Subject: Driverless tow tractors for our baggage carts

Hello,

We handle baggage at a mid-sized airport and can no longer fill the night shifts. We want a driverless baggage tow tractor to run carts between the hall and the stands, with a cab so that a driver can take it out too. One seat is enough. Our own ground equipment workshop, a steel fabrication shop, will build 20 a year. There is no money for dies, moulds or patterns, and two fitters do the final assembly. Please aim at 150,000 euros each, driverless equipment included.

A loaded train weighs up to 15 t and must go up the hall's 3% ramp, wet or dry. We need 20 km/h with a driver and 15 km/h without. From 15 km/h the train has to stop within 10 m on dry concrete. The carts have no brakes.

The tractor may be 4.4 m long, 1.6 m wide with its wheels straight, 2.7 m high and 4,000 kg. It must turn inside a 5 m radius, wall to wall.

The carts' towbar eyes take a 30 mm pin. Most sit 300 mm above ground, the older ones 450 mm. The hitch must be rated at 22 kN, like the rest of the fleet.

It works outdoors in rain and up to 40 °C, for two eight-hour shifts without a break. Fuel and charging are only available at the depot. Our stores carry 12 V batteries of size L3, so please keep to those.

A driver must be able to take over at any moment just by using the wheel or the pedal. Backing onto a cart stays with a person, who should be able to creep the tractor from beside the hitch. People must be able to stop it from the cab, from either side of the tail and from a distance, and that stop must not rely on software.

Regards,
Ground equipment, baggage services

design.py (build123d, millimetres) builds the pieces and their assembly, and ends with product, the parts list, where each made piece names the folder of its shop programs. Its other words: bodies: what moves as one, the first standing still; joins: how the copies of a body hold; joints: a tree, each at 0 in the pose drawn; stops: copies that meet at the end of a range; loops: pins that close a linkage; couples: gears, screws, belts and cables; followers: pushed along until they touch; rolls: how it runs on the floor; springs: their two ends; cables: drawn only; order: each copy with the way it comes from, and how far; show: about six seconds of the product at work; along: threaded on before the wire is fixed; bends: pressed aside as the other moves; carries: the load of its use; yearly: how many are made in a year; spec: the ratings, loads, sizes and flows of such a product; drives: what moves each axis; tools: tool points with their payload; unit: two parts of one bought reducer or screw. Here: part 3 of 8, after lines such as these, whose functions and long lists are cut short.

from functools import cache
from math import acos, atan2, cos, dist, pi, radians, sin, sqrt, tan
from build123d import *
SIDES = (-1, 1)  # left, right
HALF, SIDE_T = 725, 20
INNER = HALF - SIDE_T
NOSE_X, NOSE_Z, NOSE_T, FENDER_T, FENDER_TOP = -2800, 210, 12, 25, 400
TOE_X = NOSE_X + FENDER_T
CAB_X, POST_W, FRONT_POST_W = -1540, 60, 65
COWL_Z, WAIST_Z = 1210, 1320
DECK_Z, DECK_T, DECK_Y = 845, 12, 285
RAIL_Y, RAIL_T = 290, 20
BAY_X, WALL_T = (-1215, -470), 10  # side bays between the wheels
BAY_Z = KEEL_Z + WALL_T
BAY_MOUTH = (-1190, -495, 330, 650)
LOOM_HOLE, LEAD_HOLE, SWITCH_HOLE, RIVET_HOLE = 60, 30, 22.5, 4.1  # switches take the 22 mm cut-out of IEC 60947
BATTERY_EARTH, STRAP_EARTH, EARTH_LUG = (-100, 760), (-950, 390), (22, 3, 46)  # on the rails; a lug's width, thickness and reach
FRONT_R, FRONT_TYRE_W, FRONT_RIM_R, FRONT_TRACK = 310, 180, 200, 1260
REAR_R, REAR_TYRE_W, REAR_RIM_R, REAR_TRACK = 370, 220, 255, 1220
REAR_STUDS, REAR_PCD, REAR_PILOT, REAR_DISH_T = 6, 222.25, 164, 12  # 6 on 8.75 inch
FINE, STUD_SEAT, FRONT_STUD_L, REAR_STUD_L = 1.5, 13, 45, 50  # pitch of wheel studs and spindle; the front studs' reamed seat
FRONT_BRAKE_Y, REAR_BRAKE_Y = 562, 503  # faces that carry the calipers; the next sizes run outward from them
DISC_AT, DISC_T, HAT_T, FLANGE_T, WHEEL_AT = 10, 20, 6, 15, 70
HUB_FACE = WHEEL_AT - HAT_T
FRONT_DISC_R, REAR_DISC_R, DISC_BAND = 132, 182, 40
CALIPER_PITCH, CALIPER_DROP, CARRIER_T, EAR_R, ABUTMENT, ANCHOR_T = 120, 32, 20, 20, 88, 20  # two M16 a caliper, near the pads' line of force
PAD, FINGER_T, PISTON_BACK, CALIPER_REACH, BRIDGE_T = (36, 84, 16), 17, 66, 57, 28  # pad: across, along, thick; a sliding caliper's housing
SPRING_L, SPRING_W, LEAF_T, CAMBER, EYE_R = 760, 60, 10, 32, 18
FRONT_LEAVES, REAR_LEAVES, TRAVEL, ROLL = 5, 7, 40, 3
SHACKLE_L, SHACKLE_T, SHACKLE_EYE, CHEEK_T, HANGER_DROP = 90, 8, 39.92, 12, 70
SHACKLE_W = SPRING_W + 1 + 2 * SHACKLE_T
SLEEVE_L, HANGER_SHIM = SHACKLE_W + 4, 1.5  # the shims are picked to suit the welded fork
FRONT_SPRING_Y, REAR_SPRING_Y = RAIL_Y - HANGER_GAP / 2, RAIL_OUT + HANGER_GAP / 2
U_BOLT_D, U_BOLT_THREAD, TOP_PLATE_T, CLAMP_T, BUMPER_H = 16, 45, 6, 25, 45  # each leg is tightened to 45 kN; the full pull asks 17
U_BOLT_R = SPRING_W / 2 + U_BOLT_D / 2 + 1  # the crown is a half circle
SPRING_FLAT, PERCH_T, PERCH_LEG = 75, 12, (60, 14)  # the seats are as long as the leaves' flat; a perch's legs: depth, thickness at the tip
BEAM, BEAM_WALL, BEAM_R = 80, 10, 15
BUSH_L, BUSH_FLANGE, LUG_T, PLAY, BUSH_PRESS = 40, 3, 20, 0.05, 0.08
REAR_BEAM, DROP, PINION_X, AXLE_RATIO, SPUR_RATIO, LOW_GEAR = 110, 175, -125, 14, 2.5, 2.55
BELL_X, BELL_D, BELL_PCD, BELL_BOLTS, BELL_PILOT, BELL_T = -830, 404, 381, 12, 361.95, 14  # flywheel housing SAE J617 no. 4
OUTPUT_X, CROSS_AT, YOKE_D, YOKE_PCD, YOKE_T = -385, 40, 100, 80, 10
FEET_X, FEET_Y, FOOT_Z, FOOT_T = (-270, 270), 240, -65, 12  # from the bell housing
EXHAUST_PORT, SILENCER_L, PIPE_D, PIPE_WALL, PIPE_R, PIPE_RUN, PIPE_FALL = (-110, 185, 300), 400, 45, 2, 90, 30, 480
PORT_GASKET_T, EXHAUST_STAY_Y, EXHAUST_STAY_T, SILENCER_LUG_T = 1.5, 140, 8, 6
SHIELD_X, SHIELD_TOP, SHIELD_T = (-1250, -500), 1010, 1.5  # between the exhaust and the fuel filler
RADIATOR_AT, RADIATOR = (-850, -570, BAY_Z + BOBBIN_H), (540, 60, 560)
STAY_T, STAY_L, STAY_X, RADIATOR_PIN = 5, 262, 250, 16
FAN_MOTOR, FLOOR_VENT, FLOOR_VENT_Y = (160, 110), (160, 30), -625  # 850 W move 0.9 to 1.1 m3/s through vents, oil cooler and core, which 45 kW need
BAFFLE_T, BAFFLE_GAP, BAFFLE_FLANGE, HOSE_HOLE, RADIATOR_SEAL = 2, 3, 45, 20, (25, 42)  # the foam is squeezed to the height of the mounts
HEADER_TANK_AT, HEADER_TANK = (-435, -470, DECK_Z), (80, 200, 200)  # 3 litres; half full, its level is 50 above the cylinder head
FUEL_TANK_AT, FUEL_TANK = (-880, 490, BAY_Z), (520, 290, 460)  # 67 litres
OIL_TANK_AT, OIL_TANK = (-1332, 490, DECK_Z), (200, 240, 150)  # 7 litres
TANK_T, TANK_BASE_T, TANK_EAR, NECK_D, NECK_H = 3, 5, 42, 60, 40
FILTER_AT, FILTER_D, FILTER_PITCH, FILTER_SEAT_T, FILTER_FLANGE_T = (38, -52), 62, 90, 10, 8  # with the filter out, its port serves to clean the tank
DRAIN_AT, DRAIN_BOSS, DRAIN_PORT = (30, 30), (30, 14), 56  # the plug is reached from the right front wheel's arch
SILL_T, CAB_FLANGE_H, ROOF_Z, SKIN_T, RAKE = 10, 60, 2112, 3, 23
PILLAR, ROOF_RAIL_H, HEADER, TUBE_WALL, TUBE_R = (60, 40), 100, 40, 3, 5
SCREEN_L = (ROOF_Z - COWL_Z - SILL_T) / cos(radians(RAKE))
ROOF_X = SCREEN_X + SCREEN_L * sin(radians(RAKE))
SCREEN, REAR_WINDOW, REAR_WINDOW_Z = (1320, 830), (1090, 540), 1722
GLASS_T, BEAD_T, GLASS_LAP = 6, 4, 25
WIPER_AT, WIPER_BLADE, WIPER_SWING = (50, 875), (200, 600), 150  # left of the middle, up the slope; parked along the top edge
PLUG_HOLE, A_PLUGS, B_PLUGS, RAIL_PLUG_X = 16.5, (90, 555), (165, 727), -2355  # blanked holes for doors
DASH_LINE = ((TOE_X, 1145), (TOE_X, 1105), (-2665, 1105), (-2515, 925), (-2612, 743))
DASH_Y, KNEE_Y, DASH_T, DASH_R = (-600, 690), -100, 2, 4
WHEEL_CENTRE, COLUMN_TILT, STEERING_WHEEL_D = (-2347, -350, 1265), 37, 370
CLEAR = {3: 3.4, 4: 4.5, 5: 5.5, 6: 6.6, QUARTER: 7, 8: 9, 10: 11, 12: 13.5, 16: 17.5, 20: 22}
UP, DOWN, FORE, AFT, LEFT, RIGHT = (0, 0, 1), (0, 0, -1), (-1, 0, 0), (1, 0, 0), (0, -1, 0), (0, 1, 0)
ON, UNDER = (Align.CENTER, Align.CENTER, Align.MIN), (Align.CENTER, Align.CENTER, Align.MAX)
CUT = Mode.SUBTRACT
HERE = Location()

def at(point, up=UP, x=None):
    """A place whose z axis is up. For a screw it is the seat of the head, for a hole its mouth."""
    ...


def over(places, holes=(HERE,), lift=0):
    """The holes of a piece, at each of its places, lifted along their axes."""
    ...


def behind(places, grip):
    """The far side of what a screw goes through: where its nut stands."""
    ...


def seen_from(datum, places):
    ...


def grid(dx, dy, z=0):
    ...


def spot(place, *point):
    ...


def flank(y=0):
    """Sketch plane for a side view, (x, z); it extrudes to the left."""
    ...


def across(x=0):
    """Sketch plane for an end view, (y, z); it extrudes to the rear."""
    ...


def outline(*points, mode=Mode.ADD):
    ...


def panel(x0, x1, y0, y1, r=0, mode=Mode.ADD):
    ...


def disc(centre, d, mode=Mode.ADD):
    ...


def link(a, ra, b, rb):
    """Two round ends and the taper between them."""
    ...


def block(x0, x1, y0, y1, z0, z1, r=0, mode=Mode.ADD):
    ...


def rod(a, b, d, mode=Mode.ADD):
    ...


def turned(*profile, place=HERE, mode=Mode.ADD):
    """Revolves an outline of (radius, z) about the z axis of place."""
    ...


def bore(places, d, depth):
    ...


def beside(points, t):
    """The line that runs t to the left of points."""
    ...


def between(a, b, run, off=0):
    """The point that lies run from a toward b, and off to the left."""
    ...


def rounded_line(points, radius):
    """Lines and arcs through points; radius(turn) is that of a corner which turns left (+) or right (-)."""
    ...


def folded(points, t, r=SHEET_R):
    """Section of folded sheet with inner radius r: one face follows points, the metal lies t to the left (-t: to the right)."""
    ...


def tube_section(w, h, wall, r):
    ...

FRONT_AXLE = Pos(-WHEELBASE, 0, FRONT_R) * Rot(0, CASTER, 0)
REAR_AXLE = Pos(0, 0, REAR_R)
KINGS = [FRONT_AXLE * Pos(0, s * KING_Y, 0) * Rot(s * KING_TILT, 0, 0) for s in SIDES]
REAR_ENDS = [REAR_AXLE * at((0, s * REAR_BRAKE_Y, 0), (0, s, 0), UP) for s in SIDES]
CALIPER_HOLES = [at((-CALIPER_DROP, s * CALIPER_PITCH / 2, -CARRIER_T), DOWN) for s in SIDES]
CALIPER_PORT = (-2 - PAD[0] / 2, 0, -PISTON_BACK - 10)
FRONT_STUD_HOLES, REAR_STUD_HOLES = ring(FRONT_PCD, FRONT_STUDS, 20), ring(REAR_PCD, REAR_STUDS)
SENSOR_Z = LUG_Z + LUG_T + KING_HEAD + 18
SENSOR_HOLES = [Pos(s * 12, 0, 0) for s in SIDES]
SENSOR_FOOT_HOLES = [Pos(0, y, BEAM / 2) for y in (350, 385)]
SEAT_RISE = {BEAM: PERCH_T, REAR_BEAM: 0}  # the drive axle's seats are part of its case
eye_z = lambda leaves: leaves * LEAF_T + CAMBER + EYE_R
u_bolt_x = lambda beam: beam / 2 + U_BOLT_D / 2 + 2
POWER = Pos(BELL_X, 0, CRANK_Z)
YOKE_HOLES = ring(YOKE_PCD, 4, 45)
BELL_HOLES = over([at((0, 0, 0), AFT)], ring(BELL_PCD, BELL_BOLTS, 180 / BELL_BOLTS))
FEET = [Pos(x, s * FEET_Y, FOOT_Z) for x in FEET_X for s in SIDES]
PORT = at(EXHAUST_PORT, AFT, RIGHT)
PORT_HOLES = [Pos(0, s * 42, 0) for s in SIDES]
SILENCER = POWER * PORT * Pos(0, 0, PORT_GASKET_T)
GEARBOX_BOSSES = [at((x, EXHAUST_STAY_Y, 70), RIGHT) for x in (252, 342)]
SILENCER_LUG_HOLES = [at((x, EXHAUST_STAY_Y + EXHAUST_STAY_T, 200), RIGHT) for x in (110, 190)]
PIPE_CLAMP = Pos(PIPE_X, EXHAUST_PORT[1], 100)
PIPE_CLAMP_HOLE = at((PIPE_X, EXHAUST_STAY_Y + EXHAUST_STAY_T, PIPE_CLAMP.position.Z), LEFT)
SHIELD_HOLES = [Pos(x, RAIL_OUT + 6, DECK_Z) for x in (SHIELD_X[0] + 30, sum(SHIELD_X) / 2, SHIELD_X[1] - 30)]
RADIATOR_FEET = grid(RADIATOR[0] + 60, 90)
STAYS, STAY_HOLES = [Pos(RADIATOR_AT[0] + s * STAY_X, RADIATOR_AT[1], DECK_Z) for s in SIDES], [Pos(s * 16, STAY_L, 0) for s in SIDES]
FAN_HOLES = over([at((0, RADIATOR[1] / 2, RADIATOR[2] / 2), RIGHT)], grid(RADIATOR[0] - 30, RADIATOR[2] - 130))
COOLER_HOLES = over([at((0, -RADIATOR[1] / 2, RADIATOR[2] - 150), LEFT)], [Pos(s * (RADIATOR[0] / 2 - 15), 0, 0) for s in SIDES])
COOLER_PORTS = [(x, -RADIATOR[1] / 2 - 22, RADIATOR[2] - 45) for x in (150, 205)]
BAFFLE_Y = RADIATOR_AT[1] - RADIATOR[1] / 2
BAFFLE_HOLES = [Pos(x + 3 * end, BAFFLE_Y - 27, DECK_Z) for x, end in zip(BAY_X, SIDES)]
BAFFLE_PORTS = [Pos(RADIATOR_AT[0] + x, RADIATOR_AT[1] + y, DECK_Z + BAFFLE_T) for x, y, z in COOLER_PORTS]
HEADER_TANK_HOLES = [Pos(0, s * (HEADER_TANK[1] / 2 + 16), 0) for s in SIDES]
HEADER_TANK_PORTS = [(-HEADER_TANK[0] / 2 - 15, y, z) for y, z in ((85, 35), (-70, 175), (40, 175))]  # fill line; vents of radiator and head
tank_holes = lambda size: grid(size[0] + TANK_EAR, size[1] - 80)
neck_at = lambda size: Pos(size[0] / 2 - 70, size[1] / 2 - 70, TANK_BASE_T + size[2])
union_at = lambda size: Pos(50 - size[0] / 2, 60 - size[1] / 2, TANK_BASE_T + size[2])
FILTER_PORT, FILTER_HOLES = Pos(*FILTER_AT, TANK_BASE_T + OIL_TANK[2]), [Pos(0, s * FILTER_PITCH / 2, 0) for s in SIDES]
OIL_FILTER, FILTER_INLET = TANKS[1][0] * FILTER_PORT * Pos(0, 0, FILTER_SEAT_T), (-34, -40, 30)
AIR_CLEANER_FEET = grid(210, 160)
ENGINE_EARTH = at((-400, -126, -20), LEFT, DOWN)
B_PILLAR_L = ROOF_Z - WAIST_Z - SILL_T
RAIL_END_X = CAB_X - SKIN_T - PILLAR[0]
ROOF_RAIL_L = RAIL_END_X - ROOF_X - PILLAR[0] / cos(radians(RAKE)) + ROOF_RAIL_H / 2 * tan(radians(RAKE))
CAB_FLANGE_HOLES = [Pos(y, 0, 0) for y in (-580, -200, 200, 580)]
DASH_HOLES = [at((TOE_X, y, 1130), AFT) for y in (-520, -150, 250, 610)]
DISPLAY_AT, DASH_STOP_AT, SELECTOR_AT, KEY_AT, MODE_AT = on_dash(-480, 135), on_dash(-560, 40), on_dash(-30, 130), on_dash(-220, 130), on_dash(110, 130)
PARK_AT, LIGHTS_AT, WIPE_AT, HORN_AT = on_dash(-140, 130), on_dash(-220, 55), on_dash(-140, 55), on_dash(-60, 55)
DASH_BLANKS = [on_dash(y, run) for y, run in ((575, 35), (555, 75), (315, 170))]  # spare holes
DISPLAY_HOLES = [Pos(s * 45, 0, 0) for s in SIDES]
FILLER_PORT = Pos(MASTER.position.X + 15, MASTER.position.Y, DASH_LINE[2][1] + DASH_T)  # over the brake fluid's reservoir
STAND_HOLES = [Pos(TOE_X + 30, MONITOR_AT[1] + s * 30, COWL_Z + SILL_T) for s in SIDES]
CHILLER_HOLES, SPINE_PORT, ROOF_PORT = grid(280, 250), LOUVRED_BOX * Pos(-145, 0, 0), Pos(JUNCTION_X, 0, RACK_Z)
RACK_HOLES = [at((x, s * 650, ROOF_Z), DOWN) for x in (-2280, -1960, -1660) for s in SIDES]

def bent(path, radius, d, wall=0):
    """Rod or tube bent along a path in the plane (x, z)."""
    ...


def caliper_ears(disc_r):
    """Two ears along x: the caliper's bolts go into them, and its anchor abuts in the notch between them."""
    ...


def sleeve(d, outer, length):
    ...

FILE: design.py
def make_sensor_bracket():
    king = FRONT_AXLE.inverse() * KINGS[1]
    tip, knee = spot(king, 0, 16, SENSOR_Z), spot(king, 0, -72, SENSOR_Z)
    with BuildPart() as part:
        with BuildSketch(across(-22)):
            add(folded([(335, BEAM / 2), (knee.Y, BEAM / 2), (knee.Y, knee.Z), (tip.Y, tip.Z)], SKIN_T))
        extrude(amount=44)
        bore(over(SENSOR_FOOT_HOLES, lift=SKIN_T), CLEAR[6], SKIN_T)
        bore(over([king], SENSOR_HOLES, SENSOR_Z + SKIN_T), CLEAR[4], SKIN_T)
    return part.part


def make_angle_sensor():
    with BuildPart() as part:
        Cylinder(19, 12, align=UNDER)
        rod((0, 0, -6), (0, -30, -6), 10)
        bore(SENSOR_HOLES, 4, 9)
    return part.part


def puck(d, h):
    with BuildPart() as part:
        Cylinder(d / 2, h, align=ON)
    return part.part


# ---------------------------------------------------------------- springs
def stacked_leaves(top, ends):
    """Semi-elliptic leaves, laden, from the upper face of the longest down; ends are their half lengths."""
    rise = lambda x: CAMBER * ((x - SPRING_FLAT) / (SPRING_L / 2 - SPRING_FLAT)) ** 2
    curve = lambda s, z, a, b: ThreePointArc(*[(s * x, z + rise(x)) for x in (a, (a + b) / 2, b)])
    with BuildSketch(flank(SPRING_W / 2)) as section:
        with BuildLine():
            for s in SIDES:
                curve(s, top, SPRING_FLAT, ends[0])
                for k, (a, b) in enumerate(zip(ends, [*ends[1:], SPRING_FLAT]), 1):
                    Line((s * a, top - (k - 1) * LEAF_T + rise(a)), (s * a, top - k * LEAF_T + rise(a)))
                    curve(s, top - k * LEAF_T, a, b)
            for z in (top, top - len(ends) * LEAF_T):
                Line((-SPRING_FLAT, z), (SPRING_FLAT, z))
        make_face()
    return section.sketch


def bush_sleeve(d, length, place=HERE):
    """Chamfered at both ends, to lead it into its fork."""
    r, half = d / 2, length / 2
    turned((0, -half), (r - 1, -half), (r, 1 - half), (r, half - 1), (r - 1, half), (0, half), place=place)


def main_leaf(leaves):
    """Both eyes hold rubber bushes with steel sleeves."""
    half, z = SPRING_L / 2, eye_z(leaves)
    with BuildPart() as part:
        extrude(stacked_leaves(leaves * LEAF_T, [half]), SPRING_W, dir=LEFT)
        for s in SIDES:
            rod((s * half, -SPRING_W / 2, z), (s * half, SPRING_W / 2, z), 2 * (EYE_R + LEAF_T) - 1)
        for s, sleeve_l in zip(SIDES, (SLEEVE_L, SHACKLE_W - 2 * SHACKLE_T)):
            bush_sleeve(28, sleeve_l, at((s * half, 0, z), RIGHT))
            rod((s * half, -50, z), (s * half, 50, z), 16.2, CUT)
        bore([Pos(0, 0, leaves * LEAF_T)], 10.2, LEAF_T)
    return part.part


def leaf_pack(leaves, beam):
    """The shorter leaves, the centre bolt and the top pad, whose grooved saddles carry the whole crown of each U-bolt."""
    top = leaves * LEAF_T
    with BuildPart() as part:
        extrude(stacked_leaves(top - LEAF_T, [SPRING_L / 2 - (SPRING_L / 2 - 130) * k / (leaves - 1) for k in range(1, leaves)]), SPRING_W, dir=LEFT)
        block(-SPRING_FLAT, SPRING_FLAT, -SPRING_W / 2, SPRING_W / 2, top, top + TOP_PLATE_T)
        rod((0, 0, -7), (0, 0, 0), 16), rod((0, 0, 0), (0, 0, top), 10), rod((0, 0, top), (0, 0, top + TOP_PLATE_T + 8), 16)
        with Locations(*[(s * u_bolt_x(beam), 0, top + TOP_PLATE_T) for s in SIDES]):
            add(saddle())
    return part.part


def saddle():
    with BuildPart() as part:
        with BuildSketch():
            panel(-10, 10, 0, U_BOLT_R - 4)
            disc((0, U_BOLT_R + 0.1), U_BOLT_D + 0.2, CUT)
        revolve(axis=Axis.X, revolution_arc=180)
    return part.part


def spring_perch_blank(stock=0):
    """A saddle that straddles the tube; stock is left on its seat."""
    depth, tip = PERCH_LEG
    notch = BEAM / 2 + 0.5
    with BuildPart() as part:
        with BuildSketch(flank(SPRING_W / 2)):
            outline(*[(s * x, z) for s in SIDES for x, z in ((SPRING_FLAT, stock), (SPRING_FLAT, -PERCH_T), (notch + tip, -depth))[::-s]])
            panel(-notch, notch, -PERCH_T - 2 * BEAM, -PERCH_T, BEAM_R, CUT)
        extrude(amount=SPRING_W)
    return part.part


def make_spring_perch():
    """It carries the leaves past both U-bolts, so that these clamp the pack and don't bend it."""
    with BuildPart() as part:
        add(spring_perch_blank())
        bore([HERE], 17, PERCH_T)  # for the spring's centre bolt
    return part.part


def make_shackle_plate():
    with BuildPart() as part:
        with BuildSketch():
            link((0, 0), 25, (SHACKLE_L, 0), 33)
            disc((0, 0), 16.5, CUT), disc((SHACKLE_L, 0), SHACKLE_EYE, CUT)
        extrude(amount=SHACKLE_T / 2, both=True)
    return part.part


def make_shackle_bush():
    """The hanger's bolt clamps only the inner sleeve; the shackle swings on the rubber."""
    with BuildPart() as part:
        Cylinder(20, SHACKLE_W)
        bush_sleeve(26, SLEEVE_L)
        Cylinder(8.1, SLEEVE_L, mode=CUT)
    return part.part


def u_bolt_path(beam, leaves):
    tip = -leaves * LEAF_T - TOP_PLATE_T - SEAT_RISE[beam] - beam - CLAMP_T - 26
    return [(-U_BOLT_R, tip), (-U_BOLT_R, U_BOLT_R), (U_BOLT_R, U_BOLT_R), (U_BOLT_R, tip)]


def make_front_u_bolt():
    return bent(u_bolt_path(BEAM, FRONT_LEAVES), U_BOLT_R, U_BOLT_D)


def make_rear_u_bolt():
    return bent(u_bolt_path(REAR_BEAM, REAR_LEAVES), U_BOLT_R, U_BOLT_D)


def clamp_plate(beam):
    with BuildPart() as part:
        with BuildSketch():
            RectangleRounded(2 * u_bolt_x(beam) + 3 * U_BOLT_D, 2 * U_BOLT_R + 3 * U_BOLT_D, 16)
        extrude(amount=CLAMP_T)
        bore(grid(2 * u_bolt_x(beam), 2 * U_BOLT_R, CLAMP_T), CLEAR[U_BOLT_D], CLAMP_T)
    return part.part


def make_front_clamp_plate():
    return clamp_plate(BEAM)


def make_rear_clamp_plate():
    return clamp_plate(REAR_BEAM)


def make_bump_stop():
    with BuildPart() as part:
        turned((0, -14), (4, -14), (4, 0), (16, 0), (16, 6), (13, BUMPER_H - 6), (8, BUMPER_H), (0, BUMPER_H))
    return part.part


# ---------------------------------------------------------------- brakes and wheels
def brake_disc(r, pilot, holes, stud):
    hat = r - DISC_BAND
    with BuildPart() as part:
        turned((hat - 6, DISC_AT), (r, DISC_AT), (r, DISC_AT + DISC_T), (hat, DISC_AT + DISC_T), (hat, WHEEL_AT), (pilot / 2, WHEEL_AT), (pilot / 2, HUB_FACE), (hat - 6, HUB_FACE))
        bore(over(holes, lift=WHEEL_AT), CLEAR[stud], HAT_T)
        with PolarLocations(r - DISC_BAND / 2 + 2, 18), Locations((0, 0, DISC_AT + DISC_T / 2)):
            Box(DISC_BAND, 12, 7, mode=CUT)  # vanes
    return part.part


def sliding_caliper(disc_r, piston):
    """From the disc's rim. The anchor is bolted behind the carrier's ears and holds the pads; the housing slides on its two pins, and is drawn fast to it"""
    across_pad, along_pad, pad_t = PAD
    x, half, pins = CALIPER_PORT[0], ABUTMENT / 2 - 0.3, CALIPER_PITCH / 2
    inner, outer, lug = DISC_AT - pad_t, DISC_AT + DISC_T + pad_t, -CARRIER_T - ANCHOR_T
    with BuildPart() as part:
        for s in SIDES:
            block(-CALIPER_DROP - 16, 10, s * (half - 6), s * (pins + 16), lug, -CARRIER_T)  # lug
            block(-CALIPER_DROP - 16, 10, s * (half - 6), s * half, -CARRIER_T, inner)  # abutment
            block(EAR_R - CALIPER_DROP + 1, 10, s * along_pad / 2, s * (pins + 6), -CARRIER_T, outer)  # horn
            rod((0, s * pins, lug), (0, s * pins, 6 - PISTON_BACK), 18)  # slide pin in its boot
        block(-8, 8, -pins, pins, 6 - PISTON_BACK, 16 - PISTON_BACK)  # the housing's arms
        block(x - across_pad / 2, x + across_pad / 2, -along_pad / 2, along_pad / 2, inner, outer)  # pads
        rod((x, 0, inner), (x, 0, -PISTON_BACK), piston + 14)  # cylinder
        with BuildSketch(flank()):
            outline((x, -30), (BRIDGE_T - 12, -30), (BRIDGE_T, inner), (BRIDGE_T, outer), (BRIDGE_T - 12, outer + FINGER_T), (x - 14, outer + FINGER_T), (x - 14, outer), (x, outer))
        extrude(amount=34, both=True)  # bridge and fingers
        rod((x, 0, -PISTON_BACK), CALIPER_PORT, 12)  # hose port
        rod((-disc_r, 0, DISC_AT - 0.3), (-disc_r, 0, DISC_AT + DISC_T + 0.3), 2 * disc_r + 6, CUT)
        bore(over(CALIPER_HOLES, lift=ANCHOR_T), CLEAR[16], ANCHOR_T)
    return part.part


def tyre(r, width, rim_r):
    """About z, from its middle plane; the beads lie on the rim's seats."""
    bead, half, seat = rim_r - 20, width / 2, width / 2 - 22
    with BuildPart() as part:
        with BuildSketch(Plane.XZ):
            for shrink, mode in ((0, Mode.ADD), (14, CUT)):
                with BuildLine(mode=Mode.PRIVATE) as casing:
                    for s in SIDES:
                        Line((bead, s * (seat - shrink)), (rim_r + 1, s * (seat - shrink)))
                        ThreePointArc((rim_r + 1, s * (seat - shrink)), ((rim_r + r) / 2 - 8, s * (half - shrink)), (r - 22 - shrink / 2, s * (half - 10 - shrink)))
                        ThreePointArc((r - 22 - shrink / 2, s * (half - 10 - shrink)), (r - 6 - shrink * 1.2, s * (half - 20 - shrink)), (r - shrink * 1.5, s * (half - 38 - shrink / 2)))
                    Line((r - shrink * 1.5, 38 + shrink / 2 - half), (r - shrink * 1.5, half - 38 - shrink / 2))
                    Line((bead, shrink - seat), (bead, seat - shrink))
                make_face(casing.edges(), mode=mode)
            with Locations((r, 0)), GridLocations(1, (width - 100) / 3, 1, 4):
                Rectangle(16, 7, mode=CUT)  # tread grooves
        revolve(axis=Axis.Z)
        with PolarLocations(r - 2, 36, 5), Locations(*[(0, 0, s * (half - 16)) for s in SIDES]):
            Box(22, 9, 30, mode=CUT)  # shoulder notches
    return part.part


def rim(rim_r, width, dish_at, dish_t, lip_r, pilot, holes, stud):
    """About z, from the tyre's middle plane; the dish's inner face lies at dish_at."""
    bead, seat, face = rim_r - 20, width / 2 - 22, dish_at + dish_t
    with BuildPart() as part:
        turned((bead, -seat), (rim_r, -seat), (rim_r, -seat - 6), (bead - 2, -seat - 6), (bead - 7, -seat + 2), (bead - 7, dish_at), (pilot / 2, dish_at), (pilot / 2, face),
               (lip_r - 28, face), (lip_r - 6, face + 14), (lip_r, seat - 4), (lip_r + 8, seat + 3), (rim_r - 14, seat + 3), (rim_r - 9, seat + 10), (rim_r - 3, seat + 10), (rim_r, seat + 6), (rim_r, seat), (bead, seat))
        if bead - lip_r > 20:
            turned((bead - 7, face + 6), (lip_r + 2, face + 16), (lip_r + 8, seat - 8), (bead - 7, seat - 8), mode=CUT)
        bore(over(holes, lift=face), CLEAR[stud], dish_t)
        with Locations(Rot(0, 0, 150)):
            add(Solid.make_cylinder(5, 30, Plane((lip_r + 1, 0, seat - 26), z_dir=(-0.7, 0, 0.7))))  # valve
    return part.part


FRONT_MID, REAR_MID = FRONT_TRACK / 2 - FRONT_BRAKE_Y, REAR_TRACK / 2 - REAR_BRAKE_Y


# ---------------------------------------------------------------- drive line
SPUR_X, SPUR_R, CROWN_R = (150, 185), (50, 124.9), 130  # the drop box lies behind the differential


def make_drive_axle():
    half, nose, through = REAR_BEAM / 2, PINION_X + 25, at((0, 0, DROP), AFT)
    with BuildPart() as part:
        turned((0, -190), (62, -190), (90, -110), (140, -55), (148, -12), (148, 45), (140, 62), (90, 110), (62, 190), (0, 190), place=at((0, 0, 0), RIGHT))  # differential
        with BuildSketch(across(SPUR_X[0] - 50)):
            link((0, 0), SPUR_R[1] + 14, (0, DROP), SPUR_R[0] + 14)
        extrude(amount=SPUR_X[1] - SPUR_X[0] + 64)  # spur drop box
        turned((0, nose), (60, nose), (60, nose + 70), (42, nose + 85), (42, SPUR_X[0]), (0, SPUR_X[0]), place=through)  # spring-applied parking brake, input tube
        rod((0, 30, DROP), (0, 80, DROP), 18)  # speed sensor
        rod((0, -REAR_BRAKE_Y, 0), (0, REAR_BRAKE_Y, 0), REAR_BEAM - 6)
        for s in SIDES:
            block(-half, half, s * (RAIL_Y - 25), s * (REAR_SPRING_Y + 55), -half, half)
            with BuildSketch(flank(s * REAR_SPRING_Y)):
                outline((-SPRING_FLAT, half), (SPRING_FLAT, half), (SPRING_FLAT, half - PERCH_T), (half, 0), (-half, 0), (-SPRING_FLAT, half - PERCH_T))
            extrude(amount=SPRING_W / 2, both=True)  # spring seat
        for end in seen_from(REAR_AXLE, REAR_ENDS):
            with BuildSketch(Plane(end)):
                Circle(80)
                panel(0, REAR_DISC_R - CALIPER_REACH - 20, -76, 76)
                caliper_ears(REAR_DISC_R)
            extrude(amount=-CARRIER_T)
            bore(over([end * Pos(REAR_DISC_R, 0, 0)], CALIPER_HOLES), 16, CARRIER_T)
            bore([end], 60.1, REAR_BRAKE_Y)
        turned((0, -75.1), (62, -75.1), (CROWN_R + 4, -30), (CROWN_R + 4, 48), (62, 75.1), (0, 75.1), place=at((0, 0, 0), RIGHT), mode=CUT)
        rod((nose, 0, DROP), (SPUR_X[1], 0, DROP), 44.1, CUT), rod((100, 0, 0), (SPUR_X[1], 0, 0), 48.1, CUT)
        for z, r in zip((DROP, 0), SPUR_R):
            rod((SPUR_X[0] - 0.1, 0, z), (SPUR_X[1] + 0.1, 0, z), 2 * r + 4, CUT)
        bore([Pos(0, s * REAR_SPRING_Y, half) for s in SIDES], 17, 9)
    return part.part


def make_bevel_shaft():
    with BuildPart() as part:
        turned((0, 85), (15, 85), (24, CROWN_R + 2), (24, SPUR_X[0]), (SPUR_R[1], SPUR_X[0]), (SPUR_R[1], SPUR_X[1]), (0, SPUR_X[1]))
    return part.part


def make_crown_wheel():
    with BuildPart() as part:
        turned((30.1, -75), (55, -75), (66, -40), (66, 16), (85, 16), (CROWN_R, 24.6), (CROWN_R, 44), (66, 44), (55, 75), (30.1, 75))
    return part.part


def make_rear_hub():
    with BuildPart() as part:
        turned((0, 1 - REAR_BRAKE_Y), (30, 1 - REAR_BRAKE_Y), (30, 0.1), (78, 0.1), (78, HUB_FACE - FLANGE_T), (133, HUB_FACE - FLANGE_T), (133, HUB_FACE), (REAR_PILOT / 2 - 0.1, HUB_FACE),
               (REAR_PILOT / 2 - 0.1, HUB_FACE + 42), (REAR_PILOT / 2 - 8, HUB_FACE + 50), (0, HUB_FACE + 50))
        with Locations(*over(REAR_STUD_HOLES, lift=HUB_FACE)):
            Cylinder(10, REAR_STUD_L, align=ON)
    return part.part


def drive_flange(length):
    with BuildPart() as part:
        turned((0, 0), (YOKE_D / 2, 0), (YOKE_D / 2, -14), (30, -14), (30, -24.9), (22, -24.9), (22, -length), (0, -length))
        bore(YOKE_HOLES, 10, 14)
    return part.part


def make_axle_pinion():
    with BuildPart() as part:
        add(drive_flange(SPUR_X[1] - PINION_X))
        rod((0, 0, PINION_X - SPUR_X[0]), (0, 0, PINION_X - SPUR_X[1]), 2 * SPUR_R[0])
    return part.part


def yoke_ears(z0, z1):
    """Two ears on the x axis that rise from z0 to a cross at z1."""
    for s in SIDES:
        block(s * 27, s * 38, -17, 17, z0, z1)
        rod((s * 27, 0, z1), (s * 38, 0, z1), 34)
    rod((-40, 0, z1), (40, 0, z1), 18.1, CUT)


def make_flange_yoke():
    with BuildPart() as part:
        Cylinder(YOKE_D / 2, YOKE_T, align=ON)
        yoke_ears(YOKE_T, CROSS_AT)
        bore(over(YOKE_HOLES, lift=YOKE_T), CLEAR[10], YOKE_T)
    return part.part


def make_cross():
    with BuildPart() as part:
        for x, y in ((1, 0), (0, 1)):
            rod((-38 * x, -38 * y, 0), (38 * x, 38 * y, 0), 18)
            rod((-26.9 * x, -26.9 * y, 0), (26.9 * x, 26.9 * y, 0), 21 + x)
    return part.part


def shaft_yoke(outer):
    with BuildPart() as part:
        block(-38, 38, -17, 17, 30, 42)
        yoke_ears(30, 0)
        rod((0, 0, 42), (0, 0, 118), 46) if outer else block(-12, 12, -12, 12, 42, 116)
        if outer:
            block(-12.05, 12.05, -12.05, 12.05, 44, 118, mode=CUT)  # sliding spline
    return part.part


ALTERNATOR, STARTER, PUMP, INTAKE, WATER_OUT, WATER_IN = (-440, 185, 290), (-215, -172, 40), (-420, -175, 215), (-335, -160, 405), (-220, -140, 195), (-280, -140, 110)
HEAD_VENT, FUEL_VALVE, FUEL_PORTS = (-100, -94, 375), (-500, -140, 100), [(x, -120, -50) for x in (-140, -115)]  # the fuel is all on the cold side
SOLENOIDS = [(x, y, 215) for y in (-20, 25) for x in (225, 305)]  # forward, reverse, high gear, brake release


def engine_feet(feet, half):
    for foot in feet:
        x, y, z = foot.position
        block(x - 40, x + 40, half * y / FEET_Y, y * 1.14, z, z + FOOT_T)
        for s in SIDES:
            block(x + s * 32, x + s * 40, half * y / FEET_Y, y * 0.85, z, z + 55)
    bore(over(feet, lift=FOOT_T), CLEAR[12], FOOT_T)


def make_engine():
    """Four-cylinder diesel from its bell housing's face, with alternator, starter, steering pump and manifolds."""
    with BuildPart() as part:
        block(-540, -60, -120, 120, -90, 250, 14)  # crankcase
        block(-480, -90, -105, 105, -250, -70, 30)  # sump
        block(-530, -75, -108, 108, 240, 350, 10)  # head
        block(-515, -90, -80, 80, 325, 415, 24)  # rocker cover
        rod((-440, 0, 410), (-440, 0, 440), 55)  # oil filler
        rod((-70, 0, 0), (0, 0, 0), BELL_D)
        with BuildSketch(across(-568)):
            link((0, 0), 100, (0, 220), 80)
        extrude(amount=30)  # timing cover
        rod((-595, 0, 220), (-568, 0, 220), 120)  # water pump pulley
        for x in (-455, -355, -255, -155):
            rod((x, 100, 300), (x, EXHAUST_PORT[1] - 20, 300), 42)
            rod((x, -100, 305), (x, -165, 305), 46)
            rod((x, -92, 345), (x, -92, 385), 16)  # injectors
        rod((-400, EXHAUST_PORT[1] - 12, 300), (EXHAUST_PORT[0] - 10, EXHAUST_PORT[1] - 12, 300), 62)
        block(EXHAUST_PORT[0] - 16, EXHAUST_PORT[0], EXHAUST_PORT[1] - 40, EXHAUST_PORT[1] + 32, 244, 356)
        block(-480, -130, -205, -145, 275, 335, 16)  # intake manifold
        rod((INTAKE[0] + 45, INTAKE[1], 320), (INTAKE[0] + 45, INTAKE[1], INTAKE[2] + 28), 54), rod((INTAKE[0] + 45, *INTAKE[1:]), INTAKE, 46)
        rod((-595, ALTERNATOR[1], 205), (-440, ALTERNATOR[1], 205), 128), block(-540, -470, 100, 150, 180, 230)  # alternator, 220 A
        rod(STARTER, (-65, *STARTER[1:]), 88), rod((-190, -165, 100), (-65, -165, 100), 50)  # starter and solenoid
        block(-540, PUMP[0], -215, -110, 170, 250, 10)  # steering pump
        rod((-320, 110, 70), (-320, 175, 70), 90)  # oil filter
        rod((*HEAD_VENT[:2], 340), HEAD_VENT, 12), rod((FUEL_VALVE[0], -110, FUEL_VALVE[2]), FUEL_VALVE, 30)
        rod((WATER_OUT[0], -100, WATER_OUT[2]), WATER_OUT, 34), rod((WATER_IN[0], -110, WATER_IN[2]), WATER_IN, 34)
        rod(spot(ENGINE_EARTH, 0, 0, -10), ENGINE_EARTH.position, 26)  # earth boss
        bore([ENGINE_EARTH], 10, 20)
        engine_feet(FEET[:2], 110)
        bore([at((0, 0, 0), AFT)], BELL_PILOT, 50)
        rod((-600, 0, 0), (0, 0, 0), 60.1, CUT)
        bore(BELL_HOLES, 10, 24)
        bore(over([PORT], PORT_HOLES), 8, 16)
    return part.part


def make_crankshaft():
    with BuildPart() as part:
        turned((0, -598), (75, -598), (75, -568.1), (30, -568.1), (30, -49.9), (60, -49.9), (60, -44), (160, -44), (160, -8), (0, -8), place=at((0, 0, 0), AFT))
        block(-30, -8, -20, 20, -20, 20, mode=CUT)  # drive spline
    return part.part


GEARBOX_L = OUTPUT_X - BELL_X - 25

def make_transmission():
    with BuildPart() as part:
        spigot = (BELL_PILOT - PLAY) / 2
        turned((0, 0), (170, 0), (170, -6), (spigot - 1, -6), (spigot, -5), (spigot, 0), (BELL_D / 2, 0), (BELL_D / 2, BELL_T), (176, BELL_T), (170, 85), (125, 160), (0, 160), place=at((0, 0, 0), AFT))
        block(140, GEARBOX_L - 30, -125, 125, -165, 135, 28)
        rod((GEARBOX_L - 40, 0, 0), (GEARBOX_L, 0, 0), 130)
        block(190, 340, -95, 55, 125, 175, 8)  # valve block
        for x, y, z in SOLENOIDS:
            rod((x, y, 170), (x, y, z), 34)
        for x, y, z in [hole.position for hole in GEARBOX_BOSSES]:
            rod((x, 110, z), (x, y, z), 26)
        bore(GEARBOX_BOSSES, 10, 20)
        for x in range(180, 380, 45):
            block(x, x + 10, -133, 133, -140, 100)  # ribs
        engine_feet(FEET[2:], 120)
        turned((0, 0), (155, 0), (155, 95), (0, 95), place=at((0, 0, 0), AFT), mode=CUT)
        rod((0, 0, 0), (GEARBOX_L, 0, 0), 44.1, CUT)
        bore(over(BELL_HOLES, lift=BELL_T), CLEAR[10], BELL_T)
    return part.part


def make_torque_converter():
    with BuildPart() as part:
        turned((0, -8), (60, -8), (120, 2), (140, 25), (140, 55), (115, 85), (40, 94.9), (22, 94.9), (22, 259.9), (0, 259.9), place=at((0, 0, 0), AFT))
        block(-28, -8, -20, 20, -20, 20)
    return part.part


def make_silencer():
    """Its lug carries it; the bellows in its neck takes up the manifold's growth."""
    bellows = [point for z in range(18, 60, 8) for point in ((25, z), (29, z + 2), (29, z + 4), (25, z + 6))]
    lug = seen_from(SILENCER, over([POWER], SILENCER_LUG_HOLES, SILENCER_LUG_T))
    (y, z, first), (_, _, last) = (hole.position for hole in lug)
    with BuildPart() as part:
        block(-32, 32, -56, 56, 0, 10)
        turned((0, 10), (25, 10), *bellows, (25, 70), (70, 80), (78, 90), (78, SILENCER_L - 60), (70, SILENCER_L - 50), (25, SILENCER_L - 42), (25, SILENCER_L), (0, SILENCER_L))
        block(y - SILENCER_LUG_T, y, z - 16, -60, first - 20, last + 20)
        bore(over(PORT_HOLES, lift=10), CLEAR[8], 10)
        bore(lug, CLEAR[8], SILENCER_LUG_T)
        bore([Pos(0, 0, SILENCER_L)], PIPE_D + 0.2, 40)
    return part.part


def make_port_gasket():
    with BuildPart() as part:
        block(-32, 32, -56, 56, 0, PORT_GASKET_T)
        bore([Pos(0, 0, PORT_GASKET_T)], PIPE_D, PORT_GASKET_T)
        bore(over(PORT_HOLES, lift=PORT_GASKET_T), CLEAR[8], PORT_GASKET_T)
    return part.part


def make_exhaust_stay():
    """Bolted to the gearbox, so that silencer and pipe move with the engine."""
    (first, top), (last, _), (front, low), (rear, _), clamp = ((hole.position.X, hole.position.Z) for hole in (*SILENCER_LUG_HOLES, *GEARBOX_BOSSES, PIPE_CLAMP_HOLE))
    with BuildPart() as part:
        with BuildSketch(flank(EXHAUST_STAY_Y + EXHAUST_STAY_T)) as face:
            outline((first - 20, top + 18), (first - 20, top - 22), (front - 25, low - 22), (rear + 25, low - 22), (clamp[0] + 20, clamp[1] - 18), (clamp[0] + 20, clamp[1] + 20), (last + 25, top + 18))
            fillet(face.vertices(), 10)
        extrude(amount=EXHAUST_STAY_T)
        bore(SILENCER_LUG_HOLES, 8, EXHAUST_STAY_T)
        bore(over(GEARBOX_BOSSES, lift=EXHAUST_STAY_T), CLEAR[10], EXHAUST_STAY_T)
        bore(over([PIPE_CLAMP_HOLE], lift=EXHAUST_STAY_T), CLEAR[8], EXHAUST_STAY_T)
    return part.part


def make_pipe_clamp():
    seat = seen_from(PIPE_CLAMP, [PIPE_CLAMP_HOLE])
    with BuildPart() as part:
        Cylinder(PIPE_D / 2 + 3, 25)
        rod((0, 0, 0), seat[0].position, 18)
        Cylinder(PIPE_D / 2, 25, mode=CUT)
        bore(seat, 8, 11)
    return part.part


def make_heat_shield():
    with BuildPart() as part:
        with BuildSketch(across(SHIELD_X[0])):
            add(folded([(BAY_MOUTH[2] - 2, DECK_Z), (RAIL_Y, DECK_Z), (RAIL_Y, SHIELD_TOP - 30), (RAIL_Y - 30, SHIELD_TOP)], -SHIELD_T))
        extrude(amount=SHIELD_X[1] - SHIELD_X[0])
        bore(over(SHIELD_HOLES, lift=SHIELD_T), CLEAR[8], SHIELD_T)
    return part.part


PIPE_PATH = [(-40, 0), (PIPE_RUN + PIPE_R, 0), (PIPE_RUN + PIPE_R, -PIPE_FALL - PIPE_R)]


def make_tail_pipe():
    return bent(PIPE_PATH, PIPE_R, PIPE_D, PIPE_WALL)


def make_earth_lug():
    width, t, length = EARTH_LUG
    with BuildPart() as part:
        with BuildSketch():
            Circle(width / 2)
            panel(0, 22, -width / 2, width / 2)
            Circle(10.5 / 2, mode=CUT)
        extrude(amount=t)
        rod((18, 0, 7.2), (length, 0, 7.2), 14)  # crimp barrel
    return part.part


def rubber_mount(d, h, m):
    with BuildPart() as part:
        turned((0, 0), (d / 2, 0), (d / 2, 3), (d / 2 - 4, h / 2), (d / 2, h - 3), (d / 2, h), (0, h))
        bore([Pos(0, 0, h), at((0, 0, 0), DOWN)], m, 1.5 * m)
    return part.part


def finned_core(width, height, y0, y1, z0):
    block(-width / 2, width / 2, y0, y1, z0, z0 + height)
    with Locations(*[(0, y, z0 + height / 2) for y in (y0, y1)]), Locations(*[(x, 0, 0) for x in range(-200, 201, 40)]):
        Box(22, 6, height - 30, mode=CUT)


RADIATOR_TOP, RADIATOR_BOTTOM, RADIATOR_FILL, RADIATOR_VENT = (-200, 55, RADIATOR[2] - 22), (200, 55, 28), (245, 55, 28), (0, 0, RADIATOR[2] + 25)


def make_radiator():
    width, depth, height = RADIATOR
    with BuildPart() as part:
        finned_core(width, height - 100, -depth / 2, depth / 2, 50)
        for z in (0, height - 50):
            block(-width / 2, width / 2, -depth / 2, depth / 2, z, z + 50)
        for s in SIDES:
            block(s * (width / 2 - 10), s * (width / 2 + 46), -62, 62, 0, 6)
            rod((s * STAY_X, 0, height), (s * STAY_X, 0, height + 85), RADIATOR_PIN)  # top pin
        rod((0, 0, height), RADIATOR_VENT, 12)
        for (x, y, z), d in ((RADIATOR_TOP, 34), (RADIATOR_BOTTOM, 34), (RADIATOR_FILL, 18)):
            rod((x, 0, z), (x, y, z), d)
        bore(over(RADIATOR_FEET, lift=6), CLEAR[8], 6)
        bore(FAN_HOLES + COOLER_HOLES, 6, 16)
    return part.part


def make_radiator_stay():
    with BuildPart() as part:
        with BuildSketch():
            link((0, 0), 26, (0, STAY_L), 14)
            panel(-30, 30, STAY_L - 16, STAY_L + 16, 8)
            Circle(LEAD_HOLE / 2, mode=CUT)
        extrude(amount=STAY_T)
        bore(over(STAY_HOLES, lift=STAY_T), CLEAR[8], STAY_T)
    return part.part


def make_stay_grommet():
    r, pin = LEAD_HOLE / 2, RADIATOR_PIN / 2
    with BuildPart() as part:
        turned((pin - 0.2, -10), (r - 0.5, -10), (1.02 * r, -8), (1.02 * r, 0), (r + 5, 0), (r + 5, 5), (pin - 0.2, 5))
    return part.part


def make_cooling_fan():
    with BuildPart() as part:
        with BuildSketch():
            RectangleRounded(RADIATOR[0] - 6, RADIATOR[2] - 106, 12)
            Circle(200, mode=CUT)
        extrude(amount=4)
        turned((200, 0), (205, 0), (205, 70), (200, 70))
        rod((0, 0, 12), (0, 0, FAN_MOTOR[1]), FAN_MOTOR[0])
        with PolarLocations(132, 4, 45), Locations((0, 0, 65)):
            Box(140, 14, 8)  # struts
        with PolarLocations(125, 7), Locations(Pos(0, 0, 32) * Rot(28, 0, 0)):
            Box(132, 62, 3)  # blades
        bore(grid(RADIATOR[0] - 30, RADIATOR[2] - 130, 4), CLEAR[6], 4)
    return part.part


def make_oil_cooler():
    with BuildPart() as part:
        finned_core(460, 160, -RADIATOR[1] / 2 - 32, -RADIATOR[1] / 2, RADIATOR[2] - 230)
        block(-RADIATOR[0] / 2, RADIATOR[0] / 2, -RADIATOR[1] / 2 - 4, -RADIATOR[1] / 2, RADIATOR[2] - 165, RADIATOR[2] - 135)
        for x, y, z in COOLER_PORTS:
            rod((x, y, z - 30), (x, y, z), 18)
        bore(over(COOLER_HOLES, lift=4), CLEAR[6], 4)
    return part.part


def make_radiator_baffle():
    """Shuts the bay round the core, so that the fan draws only outside air, through the vents in side and floor."""
    (x, _, foot), front, rear = RADIATOR_AT, BAY_X[0] + WALL_T + BAFFLE_GAP, BAY_X[1] - WALL_T - BAFFLE_GAP
    with BuildPart() as part:
        with BuildSketch(across(front)):
            add(folded([(BAFFLE_Y, BAY_Z + BAFFLE_GAP), (BAFFLE_Y, DECK_Z + BAFFLE_T), (BAFFLE_Y - BAFFLE_FLANGE, DECK_Z + BAFFLE_T)], BAFFLE_T))
        extrude(amount=rear - front)
        block(front - 28, rear + 28, BAFFLE_Y - BAFFLE_FLANGE, BAFFLE_Y - 10, DECK_Z, DECK_Z + BAFFLE_T)  # ears
        with BuildSketch(flank(BAFFLE_Y)):
            for half, height in ((RADIATOR[0] / 2, RADIATOR[2]), (RADIATOR[0] / 2 + 46, 6)):  # core, feet
                panel(x - half - BAFFLE_GAP, x + half + BAFFLE_GAP, 0, foot + height + BAFFLE_GAP)
        extrude(amount=BAFFLE_T, mode=CUT)
        bore(over(BAFFLE_HOLES, lift=BAFFLE_T), CLEAR[8], BAFFLE_T)
        bore(BAFFLE_PORTS, HOSE_HOLE, BAFFLE_T)
    return part.part


def make_radiator_seal():
    with BuildPart() as part:
        Box(RADIATOR[0], *RADIATOR_SEAL, align=ON)
    return part.part


def make_header_tank():
    length, width, height = HEADER_TANK
    with BuildPart() as part:
        block(-length / 2, length / 2, -width / 2, width / 2, 0, height, 10)
        block(-20, 20, -width / 2 - 30, width / 2 + 30, 0, 6)
        rod((0, 0, height), (0, 0, height + 15), 40), rod((0, 0, height + 15), (0, 0, height + 32), 60)  # filler neck and pressure cap
        for (x, y, z), d in zip(HEADER_TANK_PORTS, (18, 12, 12)):
            rod((0, y, z), (x, y, z), d)
        bore(over(HEADER_TANK_HOLES, lift=6), CLEAR[8], 6)
    return part.part


def make_air_cleaner():
    with BuildPart() as part:
        turned((0, -150), (70, -150), (88, -135), (88, -85), (92, -85), (92, -70), (85, -70), (85, 125), (75, 135), (28, 135), (28, 165), (0, 165), place=at((0, 0, 105), RIGHT))
        for y in (-80, 80):
            block(-120, 120, y - 15, y + 15, 0, 6), block(-55, 55, y - 15, y + 15, 0, 50)
        rod((0, 40, 105), (0, 40, 215), 56), rod((0, 40, 215), (0, 40, 240), 95)  # inlet and rain cap
        bore(over(AIR_CLEANER_FEET, lift=6), CLEAR[8], 6)
    return part.part


tank_line = lambda size: [(-size[0] / 2, 0), (-size[0] / 2, size[2]), (size[0] / 2, size[2]), (size[0] / 2, 0)]


def tank_base(size):
    with BuildPart() as part:
        with BuildSketch():
            RectangleRounded(size[0] + 2 * TANK_EAR - 10, size[1] + 16, 10)
        extrude(amount=TANK_BASE_T)
        bore(over(tank_holes(size), lift=TANK_BASE_T), CLEAR[8], TANK_BASE_T)
    return part.part


def tank_shell(size):
    with BuildPart() as part:
        with BuildSketch(flank(size[1] / 2)), Locations((0, TANK_BASE_T)):
            add(folded(tank_line(size), -TANK_T, 6))
        extrude(amount=size[1])
        bore([neck_at(size)], NECK_D - 6, TANK_T)
        bore([union_at(size)], 30, TANK_T)
    return part.part


def cheek(line, t, r, thickness):
    """A flat end that closes a folded shell of that line, from inside."""
    inside = beside(line, -t)
    with BuildPart() as part:
        with BuildSketch(flank(thickness / 2)):
            add(Face(Wire([*rounded_line(inside, lambda turn: r), Edge.make_line(inside[-1], inside[0])])))
        extrude(amount=thickness)
    return part.part


def make_fuel_tank_base():
    return tank_base(FUEL_TANK)


def make_fuel_tank_shell():
    return tank_shell(FUEL_TANK)


def make_fuel_tank_side():
    return cheek(tank_line(FUEL_TANK), TANK_T, 6, TANK_T)


def make_oil_tank_base():
    with BuildPart() as part:
        add(tank_base(OIL_TANK))
        bore([Pos(*DRAIN_AT, TANK_BASE_T)], 14, TANK_BASE_T)
    return part.part


def make_oil_tank_shell():
    with BuildPart() as part:
        add(tank_shell(OIL_TANK))
        bore([FILTER_PORT], FILTER_D, TANK_T)
    return part.part


def filter_flange():
    for hole in FILTER_HOLES:
        link((0, 0), FILTER_D / 2 + 11, (0, hole.position.Y), 14)


def make_filter_seat():
    with BuildPart() as part:
        with BuildSketch():
            filter_flange()
            Circle(FILTER_D / 2, mode=CUT)
        extrude(amount=FILTER_SEAT_T)
        bore(over(FILTER_HOLES, lift=FILTER_SEAT_T), 8, FILTER_SEAT_T)
    return part.part


def make_return_filter():
    """Its bowl ends under the oil's level; the element lifts out under the screwed cap."""
    r = FILTER_D / 2 - 0.5
    with BuildPart() as part:
        with BuildSketch():
            filter_flange()
        extrude(amount=FILTER_FLANGE_T)
        turned((0, -130), (12, -130), (12, -112), (r - 3, -105), (r - 3, -14), (r, -11), (r, 48), (r + 3, 48), (r + 3, 60), (12, 64), (12, 72), (0, 72))
        rod((0, 0, FILTER_INLET[2]), FILTER_INLET, 24)
        bore(over(FILTER_HOLES, lift=FILTER_FLANGE_T), CLEAR[8], FILTER_FLANGE_T)
    return part.part


def make_drain_boss():
    return sleeve(12, *DRAIN_BOSS)


def make_drain_plug():
    with BuildPart() as part:
        add(hexagon(12, 10))
        Cylinder(11, 3, align=ON)
        shank(12, 12)
    return part.part


def make_oil_tank_side():
    return cheek(tank_line(OIL_TANK), TANK_T, 6, TANK_T)


def make_filler_neck():
    return sleeve(NECK_D - 6, NECK_D, NECK_H)


def make_filler_cap():
    with BuildPart() as part:
        turned((0, -15), (NECK_D / 2 - 4, -15), (NECK_D / 2 - 2.2, -11), (NECK_D / 2 - 2.2, 0), (38, 0), (38, 14), (32, 20), (0, 20))
    return part.part


def tank_union(depth, strainer=0):
    with BuildPart() as part:
        if strainer:
            rod((0, 0, -depth), (0, 0, strainer - depth), 26)
        turned((0, -depth), (6, -depth), (6, -10), (14, -10), (15.1, -8), (15.1, 0), (24, 0), (24, 10), (10, 10), (10, 30), (0, 30))
    return part.part


# ---------------------------------------------------------------- cab: a weldment of tube and sheet, bolted to the body at its waist
def sill(width, holes=()):
    with BuildPart() as part:
        with BuildSketch():
            panel(0, width, -HALF, HALF)
        extrude(amount=SILL_T)
        if holes:
            bore(holes, 8, SILL_T)
    return part.part


def make_front_sill():
    return sill(FRONT_POST_W + 6, seen_from(Pos(NOSE_X, 0, COWL_Z), STAND_HOLES))


def make_rear_sill():
    return sill(POST_W + SKIN_T)


def make_cab_flange():
    with BuildPart() as part:
        with BuildSketch():
            Rectangle(2 * INNER - 30, CAB_FLANGE_H)
        extrude(amount=-SILL_T)
        bore(CAB_FLANGE_HOLES, 10, SILL_T)
    return part.part


def plug_holes(points):
    bore([at((x, PILLAR[1] / 2, z), RIGHT) for x, z in points], PLUG_HOLE, PILLAR[1])


def make_front_pillar():
    level = (-sin(radians(RAKE)), 0, cos(radians(RAKE)))
    with BuildPart() as part:
        with BuildSketch(Plane.XY.offset(-PILLAR[0])):
            tube_section(*PILLAR, TUBE_WALL, TUBE_R)
        extrude(amount=SCREEN_L + 2 * PILLAR[0])
        split(bisect_by=Plane((0, 0, 0), z_dir=level), keep=Keep.TOP)
        split(bisect_by=Plane((0, 0, SCREEN_L), z_dir=level), keep=Keep.BOTTOM)
        plug_holes([(0, z) for z in A_PLUGS])
    return part.part


def make_rear_pillar():
    with BuildPart() as part:
        with BuildSketch():
            tube_section(*PILLAR, TUBE_WALL, TUBE_R)
        extrude(amount=B_PILLAR_L)
        plug_holes([(0, z) for z in B_PLUGS])
    return part.part


def make_roof_rail():
    with BuildPart() as part:
        with BuildSketch(across()):
            tube_section(PILLAR[1], ROOF_RAIL_H, TUBE_WALL, TUBE_R)
        extrude(amount=-ROOF_RAIL_L - ROOF_RAIL_H)
        split(bisect_by=Plane((-ROOF_RAIL_L, 0, 0), z_dir=(cos(radians(RAKE)), 0, -sin(radians(RAKE)))), keep=Keep.TOP)
        plug_holes([(RAIL_PLUG_X - RAIL_END_X, 0)])
    return part.part


def make_header():
    with BuildPart() as part:
        with BuildSketch(flank()):
            tube_section(HEADER, HEADER, TUBE_WALL, TUBE_R)
        extrude(amount=HALF - PILLAR[1], both=True)
        bore([at((0, 0, -HEADER / 2), DOWN)], 6.6, TUBE_WALL)  # vent
    return part.part


def make_roof():
    with BuildPart() as part:
        with BuildSketch(Plane.XY.offset(ROOF_Z)):
            panel(ROOF_X - SKIN_T, CAB_X, -HALF, HALF, 4)
        extrude(amount=SKIN_T)
        bore(behind(RACK_HOLES, SKIN_T), CLEAR[8], SKIN_T)
        bore([ROOF_PORT], LOOM_HOLE, SKIN_T)
    return part.part


def make_screen_frame():
    with BuildPart() as part:
        with BuildSketch():
            Rectangle(2 * (HALF - TUBE_R), SCREEN_L - 6)
            RectangleRounded(*SCREEN, 30, mode=CUT)
        extrude(amount=SKIN_T)
    return part.part


def make_rear_wall():
    with BuildPart() as part:
        with BuildSketch(across(CAB_X)):
            panel(-HALF, HALF, WAIST_Z + SILL_T, ROOF_Z)
            with Locations((0, REAR_WINDOW_Z)):
                RectangleRounded(*REAR_WINDOW, 15, mode=CUT)
        extrude(amount=-SKIN_T)
    return part.part


def bead(opening, r):
    """Polyurethane glazing adhesive, straight between the glass and the primed paint."""
    with BuildPart() as part:
        with BuildSketch():
            RectangleRounded(opening[0] + 2 * GLASS_LAP + 6, opening[1] + 2 * GLASS_LAP + 6, r + GLASS_LAP)
            RectangleRounded(opening[0] + 4, opening[1] + 4, r, mode=CUT)
        extrude(amount=BEAD_T)
    return part.part


def pane(opening, r, holes=()):
    with BuildPart() as part:
        with BuildSketch():
            RectangleRounded(opening[0] + 2 * GLASS_LAP, opening[1] + 2 * GLASS_LAP, r + GLASS_LAP)
        extrude(amount=GLASS_T)
        if holes:
            bore(over(holes, lift=GLASS_T), SWITCH_HOLE, GLASS_T)
    return part.part


def make_wiper_motor():
    with BuildPart() as part:
        block(-35, 35, -15, 38, -50, -8, 6)
        rod((0, 12, -29), (-110, 12, -29), 40)
        rod((0, 0, -10), (0, 0, 0), 30), rod((0, 0, 0), (0, 0, 18), 22)
        bore([Pos(0, 0, 18)], 8.06, 48)
    return part.part


def make_wiper_arm():
    near, far = WIPER_BLADE
    with BuildPart() as part:
        rod((0, 0, 20), (0, 0, 32), 20)
        block(0, (near + far) / 2 + 10, -5, 5, 24, 30)
        with BuildSketch(flank(3)):
            outline((near, GLASS_T + PLAY), (far, GLASS_T + PLAY), (far, 14), ((near + far) / 2, 26), (near, 14))
        extrude(amount=6)
        bore([at((0, 0, 20), DOWN)], 7.96, 10)
    return part.part


def make_blanking_plug():
    with BuildPart() as part:
        turned((0, -8), (PLUG_HOLE / 2 - 1, -8), (PLUG_HOLE / 2 + 0.1, -6), (PLUG_HOLE / 2 + 0.1, 0), (13, 0), (12, 2), (0, 3))
    return part.part


def cable_bush(hole):
    r = hole / 2
    with BuildPart() as part:
        turned((r - 3, -14), (r - 0.5, -14), (1.02 * r, -12), (1.02 * r, 0), (r + 4, 0), (r + 4, 2), (r - 3, 2))
    return part.part


def make_dash_plug():
    r = LOOM_HOLE / 2
    with BuildPart() as part:
        turned((0, -6), (r - 0.5, -6), (1.02 * r, -4), (1.02 * r, 0), (r + 5, 0), (r + 4, 2), (0, 3))
    return part.part


# ---------------------------------------------------------------- driver's place
DASH_SWITCHES = [DASH_STOP_AT, SELECTOR_AT, KEY_AT, MODE_AT, PARK_AT, LIGHTS_AT, WIPE_AT, HORN_AT]
DASH_LIP = 45


def make_dash():
    top, nose, knee = DASH_LINE[2:]
    cut_from = lambda a, b, run: [between(a, b, run, off) for off in (-10, 10)]
    with BuildPart() as part:
        with BuildSketch(flank(DASH_Y[1])):
            add(folded(DASH_LINE, DASH_T, DASH_R))
        extrude(amount=DASH_Y[1] - DASH_Y[0])
        with BuildSketch(flank(DASH_Y[1])):
            outline(*cut_from(nose, knee, DASH_LIP), *cut_from(nose, knee, 300)[::-1])
        extrude(amount=DASH_Y[1] - KNEE_Y, mode=CUT)  # open on the cabinet's side
        with BuildSketch(flank(WHEEL_CENTRE[1] + 50)):
            outline(*cut_from(top, nose, 100), (nose[0] + 30, nose[1]), *cut_from(nose, knee, 70)[::-1])
        extrude(amount=100, mode=CUT)  # for the column and its motor
        bore(over(DASH_HOLES, lift=DASH_T), CLEAR[8], DASH_T)
        bore(DASH_SWITCHES, SWITCH_HOLE, DASH_T)
        bore(over([DISPLAY_AT], DISPLAY_HOLES), CLEAR[5], DASH_T)
        bore([DISPLAY_AT], 30, DASH_T)
        bore(DASH_BLANKS, PLUG_HOLE, DASH_T)
        bore([FILLER_PORT], LOOM_HOLE, DASH_T)
    return part.part


def dash_cheek(*closing):
    top, nose, knee = DASH_LINE[2:]
    start = (TOE_X + 12, top[1])
    with BuildPart() as part:
        with BuildSketch(flank(DASH_T / 2)):
            add(Face(Wire([*rounded_line([start, top, nose, closing[0]], lambda turn: DASH_R), *Wire.make_polygon([*closing, start], close=False).edges()])))
        extrude(amount=DASH_T)
    return part.part


def make_left_dash_cheek():
    return dash_cheek(DASH_LINE[4], (-2690, DASH_LINE[4][1]), (TOE_X + 12, 850))
